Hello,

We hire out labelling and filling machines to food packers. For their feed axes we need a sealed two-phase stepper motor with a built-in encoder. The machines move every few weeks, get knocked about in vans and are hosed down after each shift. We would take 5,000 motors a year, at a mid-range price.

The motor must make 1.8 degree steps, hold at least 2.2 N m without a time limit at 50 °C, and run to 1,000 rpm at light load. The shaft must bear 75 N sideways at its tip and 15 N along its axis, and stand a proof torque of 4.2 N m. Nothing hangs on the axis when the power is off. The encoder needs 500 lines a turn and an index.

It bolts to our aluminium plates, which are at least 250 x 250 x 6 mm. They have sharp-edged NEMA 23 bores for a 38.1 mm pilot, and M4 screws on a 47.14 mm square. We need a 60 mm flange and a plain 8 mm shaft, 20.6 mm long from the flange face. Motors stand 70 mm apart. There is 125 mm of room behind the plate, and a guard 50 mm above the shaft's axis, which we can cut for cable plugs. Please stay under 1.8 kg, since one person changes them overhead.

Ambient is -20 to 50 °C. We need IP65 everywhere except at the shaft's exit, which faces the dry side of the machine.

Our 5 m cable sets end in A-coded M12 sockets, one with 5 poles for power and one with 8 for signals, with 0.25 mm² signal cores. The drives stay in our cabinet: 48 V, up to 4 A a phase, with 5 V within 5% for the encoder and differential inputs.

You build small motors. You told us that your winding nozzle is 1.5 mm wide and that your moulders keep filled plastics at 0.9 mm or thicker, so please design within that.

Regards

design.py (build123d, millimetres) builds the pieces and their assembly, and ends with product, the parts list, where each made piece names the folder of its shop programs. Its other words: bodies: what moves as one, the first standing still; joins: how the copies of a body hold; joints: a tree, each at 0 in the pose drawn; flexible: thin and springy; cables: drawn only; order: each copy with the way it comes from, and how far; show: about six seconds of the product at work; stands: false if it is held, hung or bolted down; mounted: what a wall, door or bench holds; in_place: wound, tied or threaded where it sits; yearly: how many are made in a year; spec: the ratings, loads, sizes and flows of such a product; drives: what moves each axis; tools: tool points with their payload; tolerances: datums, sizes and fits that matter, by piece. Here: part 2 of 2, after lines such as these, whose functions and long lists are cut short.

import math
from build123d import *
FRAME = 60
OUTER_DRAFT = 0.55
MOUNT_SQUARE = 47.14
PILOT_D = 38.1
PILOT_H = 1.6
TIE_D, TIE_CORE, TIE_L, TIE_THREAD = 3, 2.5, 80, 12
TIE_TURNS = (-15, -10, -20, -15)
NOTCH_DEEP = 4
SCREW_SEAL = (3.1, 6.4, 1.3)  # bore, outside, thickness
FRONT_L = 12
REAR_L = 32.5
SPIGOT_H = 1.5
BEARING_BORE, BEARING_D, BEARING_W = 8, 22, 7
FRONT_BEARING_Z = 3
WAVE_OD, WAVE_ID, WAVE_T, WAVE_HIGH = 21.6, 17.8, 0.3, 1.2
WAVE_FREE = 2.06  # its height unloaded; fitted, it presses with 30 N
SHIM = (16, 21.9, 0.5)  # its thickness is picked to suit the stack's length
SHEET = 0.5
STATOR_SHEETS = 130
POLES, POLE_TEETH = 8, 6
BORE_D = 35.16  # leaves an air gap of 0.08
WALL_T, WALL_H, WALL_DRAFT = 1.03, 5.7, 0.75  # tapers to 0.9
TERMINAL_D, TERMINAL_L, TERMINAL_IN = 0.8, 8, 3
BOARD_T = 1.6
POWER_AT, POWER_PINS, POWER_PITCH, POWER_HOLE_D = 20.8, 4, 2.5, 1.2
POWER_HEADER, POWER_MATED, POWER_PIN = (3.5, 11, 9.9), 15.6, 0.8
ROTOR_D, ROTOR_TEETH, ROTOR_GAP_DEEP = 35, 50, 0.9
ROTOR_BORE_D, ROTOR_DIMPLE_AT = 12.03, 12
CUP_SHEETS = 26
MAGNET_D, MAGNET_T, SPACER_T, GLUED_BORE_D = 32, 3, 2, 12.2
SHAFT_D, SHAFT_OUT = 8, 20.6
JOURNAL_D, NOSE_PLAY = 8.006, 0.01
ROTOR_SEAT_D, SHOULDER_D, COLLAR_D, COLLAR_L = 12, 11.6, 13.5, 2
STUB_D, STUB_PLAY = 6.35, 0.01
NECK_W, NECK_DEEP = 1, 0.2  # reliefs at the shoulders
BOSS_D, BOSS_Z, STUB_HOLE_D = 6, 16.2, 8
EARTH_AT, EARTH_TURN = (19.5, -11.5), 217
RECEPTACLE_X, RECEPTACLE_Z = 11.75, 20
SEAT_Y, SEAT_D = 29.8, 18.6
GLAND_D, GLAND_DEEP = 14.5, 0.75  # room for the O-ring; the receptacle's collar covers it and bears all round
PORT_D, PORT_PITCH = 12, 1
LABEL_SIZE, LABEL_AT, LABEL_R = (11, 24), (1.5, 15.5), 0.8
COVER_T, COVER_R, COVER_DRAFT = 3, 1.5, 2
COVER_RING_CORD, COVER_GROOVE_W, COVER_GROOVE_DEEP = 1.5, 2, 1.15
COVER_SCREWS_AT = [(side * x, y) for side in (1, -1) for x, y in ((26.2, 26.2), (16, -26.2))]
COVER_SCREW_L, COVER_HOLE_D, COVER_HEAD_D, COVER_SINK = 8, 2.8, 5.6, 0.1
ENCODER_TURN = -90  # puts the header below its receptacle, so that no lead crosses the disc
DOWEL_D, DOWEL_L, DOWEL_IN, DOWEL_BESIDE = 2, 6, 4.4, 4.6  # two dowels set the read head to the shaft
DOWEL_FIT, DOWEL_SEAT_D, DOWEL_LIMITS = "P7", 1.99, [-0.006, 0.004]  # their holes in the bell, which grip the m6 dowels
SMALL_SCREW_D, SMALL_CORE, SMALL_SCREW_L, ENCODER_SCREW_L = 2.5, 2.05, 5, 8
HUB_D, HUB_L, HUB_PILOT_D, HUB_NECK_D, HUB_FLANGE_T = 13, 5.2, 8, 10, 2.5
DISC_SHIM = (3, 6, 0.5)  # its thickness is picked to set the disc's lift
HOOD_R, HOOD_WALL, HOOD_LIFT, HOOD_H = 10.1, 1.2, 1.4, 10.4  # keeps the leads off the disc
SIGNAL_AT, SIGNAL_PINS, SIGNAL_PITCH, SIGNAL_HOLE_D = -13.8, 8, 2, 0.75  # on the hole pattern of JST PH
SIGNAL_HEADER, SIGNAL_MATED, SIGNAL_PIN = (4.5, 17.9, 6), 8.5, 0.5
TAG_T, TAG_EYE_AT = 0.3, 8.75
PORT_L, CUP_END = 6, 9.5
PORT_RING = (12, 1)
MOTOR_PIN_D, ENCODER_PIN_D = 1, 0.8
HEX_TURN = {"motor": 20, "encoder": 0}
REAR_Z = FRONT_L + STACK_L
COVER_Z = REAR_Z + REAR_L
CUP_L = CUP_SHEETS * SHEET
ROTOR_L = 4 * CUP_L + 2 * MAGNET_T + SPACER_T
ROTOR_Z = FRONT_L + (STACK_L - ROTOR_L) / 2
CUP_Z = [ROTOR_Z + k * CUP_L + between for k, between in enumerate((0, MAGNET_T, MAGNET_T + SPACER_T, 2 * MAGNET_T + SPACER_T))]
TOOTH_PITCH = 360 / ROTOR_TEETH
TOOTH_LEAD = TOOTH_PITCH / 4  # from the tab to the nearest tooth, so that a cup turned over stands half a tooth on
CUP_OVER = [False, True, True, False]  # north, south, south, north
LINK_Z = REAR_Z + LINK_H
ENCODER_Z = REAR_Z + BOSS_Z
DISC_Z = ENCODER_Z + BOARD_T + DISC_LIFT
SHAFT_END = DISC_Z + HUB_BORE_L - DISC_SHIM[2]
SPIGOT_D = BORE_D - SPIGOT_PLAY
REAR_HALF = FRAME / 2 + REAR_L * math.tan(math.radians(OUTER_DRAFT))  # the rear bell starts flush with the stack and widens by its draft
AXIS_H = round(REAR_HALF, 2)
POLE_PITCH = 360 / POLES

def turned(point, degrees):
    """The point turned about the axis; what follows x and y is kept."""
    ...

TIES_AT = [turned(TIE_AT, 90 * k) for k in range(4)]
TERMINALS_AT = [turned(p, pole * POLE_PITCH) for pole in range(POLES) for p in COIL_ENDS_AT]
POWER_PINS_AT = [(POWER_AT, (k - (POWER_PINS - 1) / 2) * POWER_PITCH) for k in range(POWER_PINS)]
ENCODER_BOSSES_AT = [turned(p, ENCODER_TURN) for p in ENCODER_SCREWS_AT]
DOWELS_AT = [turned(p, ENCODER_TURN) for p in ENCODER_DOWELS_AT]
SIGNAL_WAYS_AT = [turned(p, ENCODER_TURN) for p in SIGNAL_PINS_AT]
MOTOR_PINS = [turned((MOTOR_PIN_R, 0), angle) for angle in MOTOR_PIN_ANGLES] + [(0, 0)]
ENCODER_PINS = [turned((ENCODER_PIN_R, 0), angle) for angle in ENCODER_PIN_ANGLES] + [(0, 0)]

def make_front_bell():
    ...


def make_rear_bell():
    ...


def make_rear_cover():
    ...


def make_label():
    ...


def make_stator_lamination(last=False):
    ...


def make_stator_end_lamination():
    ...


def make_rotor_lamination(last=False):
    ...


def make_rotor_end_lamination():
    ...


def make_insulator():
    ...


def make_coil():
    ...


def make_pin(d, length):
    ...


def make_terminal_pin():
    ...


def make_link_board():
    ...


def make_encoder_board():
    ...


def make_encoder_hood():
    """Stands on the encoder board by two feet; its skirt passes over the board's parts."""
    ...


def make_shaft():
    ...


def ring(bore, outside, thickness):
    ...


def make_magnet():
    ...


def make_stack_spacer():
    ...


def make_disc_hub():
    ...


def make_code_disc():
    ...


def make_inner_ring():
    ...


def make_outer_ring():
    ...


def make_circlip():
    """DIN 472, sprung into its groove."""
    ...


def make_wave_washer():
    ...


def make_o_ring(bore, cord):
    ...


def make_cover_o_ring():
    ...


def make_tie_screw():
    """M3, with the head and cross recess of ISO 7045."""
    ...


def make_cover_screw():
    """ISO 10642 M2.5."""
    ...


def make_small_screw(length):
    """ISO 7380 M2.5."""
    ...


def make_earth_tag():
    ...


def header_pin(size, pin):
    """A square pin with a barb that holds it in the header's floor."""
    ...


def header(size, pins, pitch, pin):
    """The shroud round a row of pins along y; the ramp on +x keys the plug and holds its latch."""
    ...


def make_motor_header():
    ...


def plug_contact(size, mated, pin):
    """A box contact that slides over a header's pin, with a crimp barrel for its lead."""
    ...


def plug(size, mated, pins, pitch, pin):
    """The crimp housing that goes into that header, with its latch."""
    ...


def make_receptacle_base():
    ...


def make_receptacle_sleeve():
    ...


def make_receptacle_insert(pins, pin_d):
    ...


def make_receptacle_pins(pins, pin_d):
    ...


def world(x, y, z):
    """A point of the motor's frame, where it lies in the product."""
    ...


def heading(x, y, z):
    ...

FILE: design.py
if __name__ == "__main__":
    motor = Plane((0, 0, AXIS_H), x_dir=(-1, 0, 0), z_dir=(0, 1, 0)).location
    at = lambda z, turn=0: motor * Pos(0, 0, z) * Rot(0, 0, turn)
    on = lambda x, y, z, turn=0: motor * Pos(x, y, z) * Rot(0, 0, turn)
    over = Rot(180, 0, 0)
    cups = [at(z + CUP_L) * over if turned_over else at(z) for z, turned_over in zip(CUP_Z, CUP_OVER)]
    motor_port, encoder_port = (motor * Plane((side * RECEPTACLE_X, SEAT_Y, REAR_Z + RECEPTACLE_Z), x_dir=(1, 0, 0), z_dir=(0, 1, 0)).location for side in (1, -1))
    power, signal = on(POWER_AT, 0, LINK_Z + BOARD_T), at(ENCODER_Z + BOARD_T, ENCODER_TURN) * Pos(0, SIGNAL_AT) * Rot(0, 0, -90)
    side_wall = motor * Pos(-REAR_HALF, 0, COVER_Z) * Rot(0, -90 - OUTER_DRAFT, 0)
    stator_sheet, rotor_sheet, rotor_end = make_stator_lamination(), make_rotor_lamination(), make_rotor_end_lamination()
    insulator, coil, magnet = make_insulator(), make_coil(), make_magnet()
    inner, outer = make_inner_ring(), make_outer_ring()
    port_ring, screw_seal = make_o_ring(*PORT_RING), ring(*SCREW_SEAL)
    terminal, dowel = make_terminal_pin(), make_pin(DOWEL_D, DOWEL_L)
    tie_screw, cover_screw, small_screw, encoder_screw = make_tie_screw(), make_cover_screw(), make_small_screw(SMALL_SCREW_L), make_small_screw(ENCODER_SCREW_L)
    power_pin, power_contact = header_pin(POWER_HEADER, POWER_PIN), plug_contact(POWER_HEADER, POWER_MATED, POWER_PIN)
    signal_pin, signal_contact = header_pin(SIGNAL_HEADER, SIGNAL_PIN), plug_contact(SIGNAL_HEADER, SIGNAL_MATED, SIGNAL_PIN)
    base, sleeve = make_receptacle_base(), make_receptacle_sleeve()
    assembly = Compound(children=[
        at(0) * make_front_bell(),  # Front bell-1
        *[at(FRONT_L + k * SHEET) * stator_sheet for k in range(STATOR_SHEETS - 1)],  # Stator lamination
        at(REAR_Z - SHEET) * make_stator_end_lamination(),  # Stator end lamination-1
        at(FRONT_L) * over * insulator,  # Insulator-1
        at(REAR_Z) * insulator,  # Insulator-2
        *[on(x, y, REAR_Z + WALL_H - TERMINAL_IN) * terminal for x, y in TERMINALS_AT],  # Terminal pin
        *[at(FRONT_L, k * POLE_PITCH) * coil for k in range(POLES)],  # Coil
        at(LINK_Z) * make_link_board(),  # Link board-1
        power * make_motor_header(),  # Motor header-1
        *[on(x, y, LINK_Z + BOARD_T) * power_pin for x, y in POWER_PINS_AT],  # Motor header pin
        power * plug(POWER_HEADER, POWER_MATED, POWER_PINS, POWER_PITCH, POWER_PIN),  # Motor plug-1
        *[on(x, y, LINK_Z + BOARD_T) * power_contact for x, y in POWER_PINS_AT],  # Motor plug contact
        at(0) * make_shaft(),  # Shaft-1
        *[cup * Pos(0, 0, k * SHEET) * rotor_sheet for cup in cups for k in range(CUP_SHEETS - 1)],  # Rotor lamination
        *[cup * Pos(0, 0, CUP_L - SHEET) * rotor_end for cup in cups],  # Rotor end lamination
        *[at(z + CUP_L) * magnet for z in CUP_Z[::2]],  # Magnet
        at(CUP_Z[1] + CUP_L) * make_stack_spacer(),  # Stack spacer-1
        *[at(z) * inner for z in (FRONT_BEARING_Z, REAR_Z)],  # Bearing inner ring
        *[at(z) * outer for z in (FRONT_BEARING_Z, REAR_Z)],  # Bearing outer ring
        at(FRONT_BEARING_Z + BEARING_W) * make_circlip(),  # Circlip-1
        at(REAR_Z + BEARING_W) * make_wave_washer(),  # Wave washer-1
        at(REAR_Z + BEARING_W + WAVE_HIGH) * ring(*SHIM),  # Shim-1
        at(REAR_Z) * make_rear_bell(),  # Rear bell-1
        *[on(x, y, NOTCH_DEEP) * over * screw_seal for x, y in TIES_AT],  # Screw seal
        *[on(x, y, NOTCH_DEEP - SCREW_SEAL[2], turn) * over * tie_screw for (x, y), turn in zip(TIES_AT, TIE_TURNS)],  # Tie screw
        *[on(x, y, ENCODER_Z - DOWEL_IN) * dowel for x, y in DOWELS_AT],  # Encoder dowel
        at(ENCODER_Z, ENCODER_TURN) * make_encoder_board(),  # Encoder board-1
        signal * header(SIGNAL_HEADER, SIGNAL_PINS, SIGNAL_PITCH, SIGNAL_PIN),  # Encoder header-1
        *[on(x, y, ENCODER_Z + BOARD_T) * signal_pin for x, y in SIGNAL_WAYS_AT],  # Encoder header pin
        signal * plug(SIGNAL_HEADER, SIGNAL_MATED, SIGNAL_PINS, SIGNAL_PITCH, SIGNAL_PIN),  # Encoder plug-1
        *[on(x, y, ENCODER_Z + BOARD_T) * signal_contact for x, y in SIGNAL_WAYS_AT],  # Encoder plug contact
        at(ENCODER_Z + BOARD_T, ENCODER_TURN) * make_encoder_hood(),  # Encoder hood-1
        *[on(x, y, ENCODER_Z + BOARD_T + HOOD_LIFT + HOOD_WALL) * encoder_screw for x, y in ENCODER_BOSSES_AT],  # Encoder screw, thread lock
        at(SHAFT_END) * ring(*DISC_SHIM),  # Disc shim-1
        at(DISC_Z + HUB_L) * make_small_screw(SMALL_SCREW_L),  # Hub screw, thread lock-1
        at(DISC_Z) * make_disc_hub(),  # Disc hub-1
        at(DISC_Z) * make_code_disc(),  # Encoder code disc-1
        on(*EARTH_AT, ENCODER_Z, EARTH_TURN) * make_earth_tag(),  # Earth tag-1
        on(*EARTH_AT, ENCODER_Z + TAG_T) * small_screw,  # Earth screw, thread lock-1
        motor_port * Rot(0, 0, HEX_TURN["motor"]) * base,  # Motor receptacle base-1
        motor_port * sleeve,  # Motor receptacle sleeve-1
        motor_port * make_receptacle_insert(MOTOR_PINS, MOTOR_PIN_D),  # Motor receptacle insert-1
        motor_port * make_receptacle_pins(MOTOR_PINS, MOTOR_PIN_D),  # Motor receptacle pins-1
        encoder_port * Rot(0, 0, HEX_TURN["encoder"]) * base,  # Encoder receptacle base-1
        encoder_port * sleeve,  # Encoder receptacle sleeve-1
        encoder_port * make_receptacle_insert(ENCODER_PINS, ENCODER_PIN_D),  # Encoder receptacle insert-1
        encoder_port * make_receptacle_pins(ENCODER_PINS, ENCODER_PIN_D),  # Encoder receptacle pins-1
        *[port * Pos(0, 0, -GLAND_DEEP / 2) * port_ring for port in (motor_port, encoder_port)],  # Receptacle O-ring
        at(COVER_Z + COVER_GROOVE_DEEP / 2) * make_cover_o_ring(),  # Cover O-ring-1
        at(COVER_Z) * make_rear_cover(),  # Rear cover-1
        *[on(x, y, COVER_Z + COVER_T - COVER_SINK) * cover_screw for x, y in COVER_SCREWS_AT],  # Cover screw, thread lock
        side_wall * Pos(LABEL_AT[1] - REAR_L, LABEL_AT[0]) * make_label(),  # Label-1
    ])


def copies(piece, count):
    return [f"{piece}-{k + 1}" for k in range(count)]


def stacked(sheets, turned_over=False):
    return [{"put": sheets[:1]}] + [{"put": [sheet], "from": FORWARD if turned_over else REARWARD, "travel": 2} for sheet in sheets[1:]]


def lead(d, colour, *way):
    """A wire through places and headings of the motor's frame."""
    return {"d": d, "finish": f"{colour} plastic", "through": [["stator", world(*place), heading(*direction)] for place, direction in way]}


def solder_cup(side, pin):
    return (side * RECEPTACLE_X + pin[0], SEAT_Y - CUP_END, REAR_Z + RECEPTACLE_Z - pin[1])


def pigtail(d, colour, start, side, pin, loop):
    """A wire that rises from a plug, joins its bundle, follows that round a loop of slack and fans out into its solder cup."""
    def in_bundle(place, direction):
        along = Vector(direction).normalized()
        across = along.cross(Vector(0, 0, 1)).normalized()
        return tuple(Vector(place) + Vector(0, 0, REAR_Z) + (across * pin[1] - along.cross(across) * pin[0]) * PACKED), direction

    x, _, z = loop[0][0]
    crest = ((x, start[1] - PIGTAIL_REACH, z), (0, -1, 0))
    return lead(d, colour, (start, (0, 0, 1)), *(in_bundle(*station) for station in (crest, *loop)), (solder_cup(side, pin), (0, 1, 0)))


# Leads in the order of their plugs' ways: colour and receptacle pin. Each is long enough to be loaded into its plug outside the chamber
PHASE_LEADS = [("blue", 4), ("black", 1), ("green", 2), ("red", 3)]
SIGNAL_LEADS = [("white", 1), ("brown", 2), ("green", 3), ("yellow", 4), ("grey", 5), ("pink", 6), ("blue", 7), ("red", 8)]
# The loops in which they lie: places from the rear bell's joint face, and headings. No bend is under three diameters
PHASE_LOOP = [((POWER_AT, -9.5, 30.8), (0, -1, 0)), ((15.5, -14.5, 29.8), (-1, 0, -0.1)), ((10.5, -9.5, 29), (0, 1, -0.2)), ((13, 4, 24), (0, 1, -0.4))]
SIGNAL_LOOP = [((-12.5, -12.5, 30.8), (0, -1, 0)), ((-16.5, -16.5, 29), (-1, 0.1, -0.4)), ((-21.5, -10, 26), (0, 1, -0.3)), ((-20, 6, 22.5), (0.3, 1, -0.1))]
EARTH_LOOP = [((15.5, -10, 22), (0.2, 1, 0)), ((16.5, 4, 21), (0, 1, 0))]
PIGTAIL_REACH, PACKED = 5, 0.4  # a bundle's section is its receptacle's pin pattern, so much smaller
PHASE_LEAD_D, SIGNAL_LEAD_D = 1.2, 0.8  # AWG 22 and AWG 28

REARWARD, FORWARD, UPWARD = [0, 1, 0], [0, -1, 0], [0, 0, 1]
BLUE = "#23286e paint"
STATOR_STACK = copies("Stator lamination", STATOR_SHEETS - 1) + ["Stator end lamination-1"]
CUPS = [copies("Rotor lamination", 4 * (CUP_SHEETS - 1))[k * (CUP_SHEETS - 1):(k + 1) * (CUP_SHEETS - 1)] + [f"Rotor end lamination-{k + 1}"] for k in range(4)]
COILS = copies("Coil", POLES)
CUP_FACES = [(cup[-1], cup[0]) if turned_over else (cup[0], cup[-1]) for cup, turned_over in zip(CUPS, CUP_OVER)]  # front and rear sheet
TERMINALS = copies("Terminal pin", 2 * POLES)
BETWEEN_CUPS = ["Magnet-1", "Stack spacer-1", "Magnet-2"]
MOTOR_M12 = "M12 panel receptacle, male, A-coded, 5 pins, front mount M12 x 1 with thread lock, with leads, IP67, 60 V, 4 A"
ENCODER_M12 = "M12 panel receptacle, male, A-coded, 8 pins, front mount M12 x 1 with thread lock, with leads, IP67, 30 V, 2 A"
MOTOR_HEADER, MOTOR_PLUG = "latching board header, 4 pins, 2.5 mm pitch, 8 A (Molex Nano-Fit)", "latching crimp plug, 4 ways, 2.5 mm pitch, 8 A (Molex Nano-Fit)"
ENCODER_HEADER, ENCODER_PLUG = "latching board header, 8 pins, 2 mm pitch, 2 A", "latching crimp plug, 8 ways, 2 mm pitch, 2 A"
PORT_THREAD = [{"male": True, "d": PORT_D, "pitch": PORT_PITCH, "from": [0, 0, 0], "to": [0, 0, -PORT_L]}]
RECEPTACLE = lambda which: [f"{which} receptacle {part}-1" for part in ("base", "sleeve", "insert", "pins")]

product = {
    "name": "Sealed hybrid stepper motor with encoder, 60 mm flange (rotary actuator)",
    "yearly": 5000,
    "pieces": {
        # The motor is painted as a whole, with flange face, shaft and receptacle shells masked; each piece lists its share of that coat
        "Front bell": {"folder": "front_bell", "material": "aluminium A380", "finish": "aluminium"},
        "Rear bell": {"folder": "rear_bell", "material": "aluminium A380", "finish": BLUE},
        "Rear cover": {"folder": "rear_cover", "material": "aluminium A380", "finish": BLUE},
        "Label": {"folder": "label", "material": "PET", "finish": "white plastic"},
        "Stator lamination": {"folder": "stator_lamination", "material": "electrical steel M400-50A", "finish": BLUE},
        "Stator end lamination": {"folder": "stator_end_lamination", "material": "electrical steel M400-50A", "finish": BLUE},
        "Insulator": {"folder": "insulator", "material": "PA6-GF30", "finish": "#ece6d2 plastic"},
        "Coil": {"folder": "coil", "material": "copper", "finish": "copper", "flexible": True},
        "Link board": {"folder": "link_board", "material": "FR4", "finish": "green plastic"},
        "Encoder board": {"folder": "encoder_board", "material": "FR4", "finish": "green plastic"},
        "Shaft": {"folder": "shaft", "material": "stainless steel 303", "finish": "stainless steel"},
        "Rotor lamination": {"folder": "rotor_lamination", "material": "electrical steel M400-50A", "finish": "steel"},
        "Rotor end lamination": {"folder": "rotor_end_lamination", "material": "electrical steel M400-50A", "finish": "steel"},
        "Stack spacer": {"folder": "stack_spacer", "material": "aluminium 5052-H32", "finish": "aluminium"},
        "Disc hub": {"folder": "disc_hub", "material": "aluminium 6061-T6", "finish": "aluminium"},
        "Encoder hood": {"folder": "encoder_hood", "material": "PA6-GF30", "finish": "black plastic"},
        "Magnet": {"bought": f"ring magnet {MAGNET_D} x {GLUED_BORE_D} x {MAGNET_T}, neodymium N42SH, oriented along its axis, unmagnetised", "material": "neodymium", "finish": "nickel", "grams": 15.5},
        "Terminal pin": {"bought": f"coil terminal pin {TERMINAL_D} x {TERMINAL_L}, press-in, with a knurled foot", "material": "phosphor bronze, tinned", "finish": "tinned", "grams": 0.035},
        "Circlip": {"bought": "bore circlip DIN 472 22 x 1, groove 23 x 1.1", "material": "spring steel", "finish": "blackened spring steel", "grams": 1, "flexible": True},
        "Encoder dowel": {"bought": f"ISO2338 {DOWEL_D}x{DOWEL_L}"},
        "Disc shim": {"bought": "shim ring 3 x 6 x 0.5, steel, DIN 988", "material": "steel", "finish": "bright steel", "grams": 0.08},
        "Bearing inner ring": {"bought": "BEARING 608"},
        "Bearing outer ring": {"bought": "BEARING 608"},
        "Wave washer": {"bought": f"wave spring washer for bearing 608, {WAVE_OD} x {WAVE_ID} x {WAVE_T}, free height {WAVE_FREE}, 30 N", "material": "spring steel", "finish": "bright steel", "grams": 0.28, "flexible": True},
        "Shim": {"bought": "shim ring 16 x 22 x 0.5, steel, DIN 988", "material": "steel", "finish": "bright steel", "grams": 0.7},
        "Receptacle O-ring": {"bought": "ORING 12x1", "material": "rubber NBR"},
        "Cover O-ring": {"bought": "O-ring 59 x 1.5, laid in the cover's groove", "material": "rubber NBR", "finish": "black rubber", "grams": 0.4},
        "Screw seal": {"bought": "bonded seal 3.1 x 6.4 x 1.3, steel with nitrile lip", "material": "steel", "finish": "blackened steel", "grams": 0.15},
        "Tie screw": {"bought": f"motor tie screw M3 x {TIE_L}, pan head with cross recess, class 8.8, thread lock", "material": "steel", "finish": "blackened steel", "grams": 4.8,
                      "threads": [{"male": True, "d": TIE_D, "pitch": 0.5, "from": [0, 0, TIE_THREAD - TIE_L], "to": [0, 0, -TIE_L]}]},
        "Cover screw, thread lock": {"bought": f"ISO10642 M2.5x{COVER_SCREW_L}", "finish": "stainless steel"},
        "Encoder screw, thread lock": {"bought": f"ISO7380 M2.5x{ENCODER_SCREW_L}"},
        "Hub screw, thread lock": {"bought": f"ISO7380 M2.5x{SMALL_SCREW_L}"},
        "Earth screw, thread lock": {"bought": f"ISO7380 M2.5x{SMALL_SCREW_L}"},
        "Earth tag": {"bought": "solder tag M2.5, straight", "material": "brass, tinned", "finish": "tinned", "grams": 0.08},
        "Encoder code disc": {"bought": "reflective encoder code disc 16 x 8 x 0.5, 500 lines with index", "material": "stainless steel", "finish": "chrome", "grams": 0.6},
        "Motor header": {"bought": MOTOR_HEADER, "material": "PA66", "finish": "black plastic", "grams": 0.3},
        "Motor header pin": {"bought": MOTOR_HEADER, "material": "brass, tinned", "finish": "tinned", "grams": 0.07},
        "Motor plug": {"bought": MOTOR_PLUG, "material": "PA66", "finish": "black plastic", "grams": 0.4},
        "Motor plug contact": {"bought": MOTOR_PLUG, "material": "phosphor bronze, tinned", "finish": "tinned", "grams": 0.1},
        "Encoder header": {"bought": ENCODER_HEADER, "material": "PA66", "finish": "white plastic", "grams": 0.3},
        "Encoder header pin": {"bought": ENCODER_HEADER, "material": "brass, tinned", "finish": "tinned", "grams": 0.02},
        "Encoder plug": {"bought": ENCODER_PLUG, "material": "PA66", "finish": "white plastic", "grams": 0.4},
        "Encoder plug contact": {"bought": ENCODER_PLUG, "material": "phosphor bronze, tinned", "finish": "tinned", "grams": 0.03},
        **{name: entry for which, unit in (("Motor", MOTOR_M12), ("Encoder", ENCODER_M12)) for name, entry in {
            f"{which} receptacle base": {"bought": unit, "material": "brass, nickel plated", "finish": BLUE, "grams": 6, "threads": PORT_THREAD},
            f"{which} receptacle sleeve": {"bought": unit, "material": "brass, nickel plated", "finish": "nickel", "grams": 3.2},
            f"{which} receptacle insert": {"bought": unit, "material": "PA66", "finish": "black plastic", "grams": 1.2},
            f"{which} receptacle pins": {"bought": unit, "material": "brass, gold plated", "finish": "gold", "grams": 0.8}}.items()},
    },
    "bodies": {
        "stator": ["Rear bell-1"],
        "rotor": ["Shaft-1", *sum(CUPS, []), *BETWEEN_CUPS, *copies("Bearing inner ring", 2), "Disc shim-1", "Disc hub-1", "Encoder code disc-1", "Hub screw, thread lock-1"],
    },
    "joins": [
        *[[a, b, "press"] for stack in (STATOR_STACK, *CUPS) for a, b in zip(stack, stack[1:])],  # each sheet's pegs in the next one's pits
        *[["Shaft-1", sheet, "glue"] for sheet in sum(CUPS, [])[int(NECK_W / SHEET):]],  # retaining compound; the tabs carry the torque
        *[[piece, sheet, "glue"] for piece, before, after in zip(BETWEEN_CUPS, CUP_FACES, CUP_FACES[1:]) for sheet in (before[1], after[0])],
        *[["Shaft-1", piece, "press"] for piece in copies("Bearing inner ring", 2)],
        ["Front bell-1", STATOR_STACK[0], "glue"],  # anaerobic flange sealant over the whole face, round the tie holes too
        ["Rear bell-1", STATOR_STACK[-1], "glue"],
        ["Circlip-1", "Front bell-1", "snap"],
        *[[dowel, "Rear bell-1", "press"] for dowel in copies("Encoder dowel", 2)],
        ["Encoder code disc-1", "Disc hub-1", "glue"],
        *[[pin, "Insulator-2", "press"] for pin in TERMINALS],
        *[[pin, piece, "solder"] for k, pin in enumerate(TERMINALS) for piece in (COILS[k // 2], "Link board-1")],
        *[[pin, "Link board-1", "solder"] for pin in copies("Motor header pin", POWER_PINS)],
        *[[pin, "Encoder board-1", "solder"] for pin in copies("Encoder header pin", SIGNAL_PINS)],
        ["Motor plug-1", "Motor header-1", "snap"],
        ["Encoder plug-1", "Encoder header-1", "snap"],
        ["Label-1", "Rear bell-1", "glue"],
    ],
    "joints": [{"name": "shaft", "type": "hinge", "on": "stator", "moves": "rotor", "at": world(0, 0, FRONT_BEARING_Z + BEARING_W / 2), "axis": FORWARD}],
    # Holding torque with both phases on: 97 ampere-turns a pole at 3.6 A give 2.9 N m and 108 at 4 A give 3.15, saturation counted; a tenth is taken off for warm magnets and scatter.
    "drives": [{"joint": "shaft", "by": [STATOR_STACK[10], CUPS[0][5]], "rated": 2.6, "peak": 2.8, "speed": 6000, "brake": False}],
    "tools": [{"on": "Shaft-1", "at": world(0, 0, -SHAFT_OUT), "payload_kg": 7.6}],
    # Motor rail: the cabinet's current-regulating drive, 24 to 48 V, 3.6 A a phase rated and 4 A peak; its stop input cuts the current.
    #   A phase has 0.78 ohm; the receptacle bears 4 A and the plug 8 A. Holding the rated torque takes 27 W hot; at lighter loads the drive lowers the current.
    #   The rating lasts at 40 C ambient with the flange bolted to metal that cools like 250 x 250 x 6 of aluminium: the case reaches 76 C, and the read head allows 85.
    #   Motor receptacle pins 1, 2 (phase A) and 3, 4 (phase B) reach the link board by four AWG 22 leads and a plug; pin 5 earths the rear bell.
    # Encoder rail: 5 V within 5%, 150 mA from the same drive, on pins 8 and 5 of the encoder receptacle.
    #   A+, A-, B+, B-, I+, I- come from the line driver on the encoder board by AWG 28 leads and a plug. There is no brake and no fan.
    "cables": [
        *[pigtail(PHASE_LEAD_D, colour, (*way, LINK_Z + BOARD_T + POWER_MATED), 1, MOTOR_PINS[pin - 1], PHASE_LOOP) for way, (colour, pin) in zip(POWER_PINS_AT, PHASE_LEADS)],
        lead(PHASE_LEAD_D, "yellow", (tuple(Vector(*EARTH_AT, ENCODER_Z + TAG_T) + Vector(turned((TAG_EYE_AT, 0), EARTH_TURN))), (0, 0, 1)),
             *[((x, y, REAR_Z + z), direction) for (x, y, z), direction in EARTH_LOOP], (solder_cup(1, MOTOR_PINS[-1]), (0, 1, 0))),
        *[pigtail(SIGNAL_LEAD_D, colour, (*way, ENCODER_Z + BOARD_T + SIGNAL_MATED), -1, ENCODER_PINS[pin - 1], SIGNAL_LOOP) for way, (colour, pin) in zip(SIGNAL_WAYS_AT, SIGNAL_LEADS)],
    ],
    "order": [
        {"group": "link", "steps": [{"put": ["Link board-1"]}, {"put": ["Motor header-1", *copies("Motor header pin", POWER_PINS)], "from": REARWARD, "travel": 6}]},
        {"group": "terminal ring", "steps": [{"put": ["Insulator-2"]}, {"put": TERMINALS, "from": REARWARD, "travel": 5}]},
        # The wound stator is vacuum-impregnated, which bonds the winding and seals the joints between the sheets; then its bore is honed.
        {"group": "wound stator", "steps": [
            *stacked(STATOR_STACK),
            {"put": ["Insulator-1"], "from": FORWARD, "travel": 36},
            {"put": ["@terminal ring"], "from": REARWARD, "travel": 36},
            *[{"put": [coil], "in_place": "wound"} for coil in COILS],
            {"put": ["@link"], "from": REARWARD, "travel": 8}]},
        *[{"group": f"cup {k + 1}", "steps": stacked(cup, CUP_OVER[k])} for k, cup in enumerate(CUPS)],
        # Before its bearing goes on, the cured rotor is ground between centres and cleaned. A coil close round it then magnetises one stack at a time,
        # the second the other way, so that both south poles face the spacer; a Hall probe checks the four cups.
        {"group": "rotor", "steps": [
            {"put": ["Shaft-1"]},
            *[{"put": [piece], "from": REARWARD, "travel": 90} for piece in ("@cup 1", "Magnet-1", "@cup 2", "Stack spacer-1", "@cup 3", "Magnet-2", "@cup 4")],
            {"put": ["Bearing inner ring-2", "Bearing outer ring-2"], "from": REARWARD, "travel": 26}]},
        {"group": "front end", "steps": [
            {"put": ["Front bell-1"]},
            {"put": ["Bearing inner ring-1", "Bearing outer ring-1"], "from": REARWARD, "travel": 13},
            {"put": ["Circlip-1"], "from": REARWARD, "travel": 6},
            {"put": ["@rotor"], "from": REARWARD, "travel": 38}]},  # a tube through the shaft's exit backs the inner ring
        {"group": "encoder", "steps": [{"put": ["Encoder board-1"]}, {"put": ["Encoder header-1", *copies("Encoder header pin", SIGNAL_PINS)], "from": REARWARD, "travel": 6}]},
        {"group": "disc", "steps": [{"put": ["Disc hub-1"]}, {"put": ["Encoder code disc-1"], "from": FORWARD, "travel": 3}]},
        {"group": "lid", "steps": [{"put": ["Rear cover-1"]}, {"put": ["Cover O-ring-1"], "from": FORWARD, "travel": 5}]},
        {"put": ["Rear bell-1"]},
        {"put": copies("Encoder dowel", 2), "from": REARWARD, "travel": 24},
        # The receptacles are screwed into the empty bell. Their loose leads, with only the crimp contacts and the earth tag on, pass the ports and turn with them.
        {"put": copies("Receptacle O-ring", 2), "from": UPWARD, "travel": 4},
        {"put": RECEPTACLE("Motor"), "from": UPWARD, "travel": 14},
        {"put": RECEPTACLE("Encoder"), "from": UPWARD, "travel": 14},
        {"put": ["Earth tag-1"], "from": REARWARD, "travel": 20},
        {"put": ["Earth screw, thread lock-1"], "from": REARWARD, "travel": 26},
        {"put": ["Shim-1"], "from": FORWARD, "travel": 14},
        {"put": ["Wave washer-1"], "from": FORWARD, "travel": 14},
        {"put": ["@wound stator"], "from": FORWARD, "travel": 24},
        {"put": ["@front end"], "from": FORWARD, "travel": 100},  # guided between centres, against the magnets' pull
        {"put": copies("Screw seal", 4), "from": FORWARD, "travel": 6},

        {"put": copies("Tie screw", 4), "from": FORWARD, "travel": 86},
        {"put": ["@encoder"], "from": REARWARD, "travel": 24},
        {"put": ["Disc shim-1"], "from": REARWARD, "travel": 14},
        {"put": ["@disc"], "from": REARWARD, "travel": 18},
        {"put": ["Hub screw, thread lock-1"], "from": REARWARD, "travel": 16},
        {"put": ["Encoder hood-1"], "from": REARWARD, "travel": 18},
        {"put": copies("Encoder screw, thread lock", 2), "from": REARWARD, "travel": 26},
        {"put": ["Motor plug-1", *copies("Motor plug contact", POWER_PINS)], "from": REARWARD, "travel": 26},
        {"put": ["Encoder plug-1", *copies("Encoder plug contact", SIGNAL_PINS)], "from": REARWARD, "travel": 26},
        {"put": ["@lid"], "from": REARWARD, "travel": 6},
        {"put": copies("Cover screw, thread lock", 4), "from": REARWARD, "travel": 11},
        {"put": ["Label-1"], "from": [1, 0, 0], "travel": 4},  # after the closed motor is masked, primed with epoxy and painted
    ],
    "show": [
        {"move": {"shaft": 90}, "seconds": 1},
        {"move": {"shaft": 180}, "seconds": 1},
        {"move": {"shaft": -180}, "seconds": 1.5},
        {"move": {"shaft": 720}, "seconds": 2.5, "steady": True},
    ],
    # At these limits, hot, and with the shaft bent by its rated load and the magnets' pull, the rotor lies 0.075 off centre in its gap of 0.08.
    # The sheets' limits hold for the honed stack and for the rotor as ground on its shaft.
    "tolerances": {
        "Front bell": {"general": "ISO 2768-mK", "datums": [[0, FRAME / 2 - 3, 0], [SPIGOT_D / 2, 0, FRONT_L + SPIGOT_H / 2]],
                       "features": [{"at": [SPIGOT_D / 2, 0, FRONT_L + SPIGOT_H / 2], "size": "js6"},
                                    {"at": [0, 0, FRONT_BEARING_Z + BEARING_W / 2], "size": "JS6", "position": 0.025, "ra": 0.8},
                                    {"at": [PILOT_D / 2, 0, -PILOT_H / 2], "size": [-0.025, 0.025], "position": 0.05}]},
        "Rear bell": {"general": "ISO 2768-mK", "datums": [[0, FRAME / 2 - 1.5, 0], [SPIGOT_D / 2, 0, -SPIGOT_H / 2]],
                      "features": [{"at": [SPIGOT_D / 2, 0, -SPIGOT_H / 2], "size": "js6"},
                                   {"at": [0, 0, BEARING_W / 2], "size": "JS6", "position": 0.025, "ra": 0.8},
                                   *[{"at": [x, y, BOSS_Z - DOWEL_IN / 2], "size": DOWEL_LIMITS, "position": 0.08} for x, y in DOWELS_AT]]},
        "Shaft": {"general": "ISO 2768-mK", "datums": [[0, SHOULDER_D / 2 - 0.5, FRONT_BEARING_Z + BEARING_W], [0, JOURNAL_D / 2, FRONT_BEARING_Z + BEARING_W / 2]],
                  "features": [{"at": [0, JOURNAL_D / 2, FRONT_BEARING_Z + BEARING_W / 2], "size": "js5", "ra": 0.4},
                               {"at": [0, JOURNAL_D / 2, REAR_Z + BEARING_W / 2], "size": "js5", "position": 0.01, "ra": 0.4},
                               {"at": [0, ROTOR_SEAT_D / 2, ROTOR_Z + ROTOR_L / 2], "size": "h6"},
                               {"at": [0, (STUB_D - STUB_PLAY) / 2, DISC_Z], "size": "js5", "position": 0.01}]},
        **{sheet: {"features": [{"at": [*turned((BORE_D / 2, 0), TOOTH_PITCH / 2), SHEET / 2], "size": "JS6"}]} for sheet in ("Stator lamination", "Stator end lamination")},
        **{sheet: {"datums": [[0, ROTOR_D / 4, 0], [0, ROTOR_BORE_D / 2, SHEET / 2]],
                   "features": [{"at": [*turned((ROTOR_D / 2, 0), TOOTH_LEAD), SHEET / 2], "size": "h6", "position": 0.01}]} for sheet in ("Rotor lamination", "Rotor end lamination")},
    },
    "stands": False,
    "mounted": ["Front bell-1"],
    "spec": {
        "grams": 1480,
        "size": [60.6, 133, 75],
        "volts": 48,
        "ip": 65,  # except at the shaft's exit, which only the bearing's own seals close
        "rpm": 1000,
        "celsius": [-20, 50],
        "mates": [["Front bell-1", f"holes {MOUNT_SQUARE}"]],
        "loads": [{"on": "Shaft-1", "newtons": 75, "way": [0, 0, -1], "at": world(0, 0, -SHAFT_OUT)},
                  {"on": "Shaft-1", "newtons": 15, "way": REARWARD, "at": world(0, 0, -SHAFT_OUT)},
                  {"joint": "shaft", "newton_metres": 4.2}],  # proof torque, one and a half times the peak
    },
}
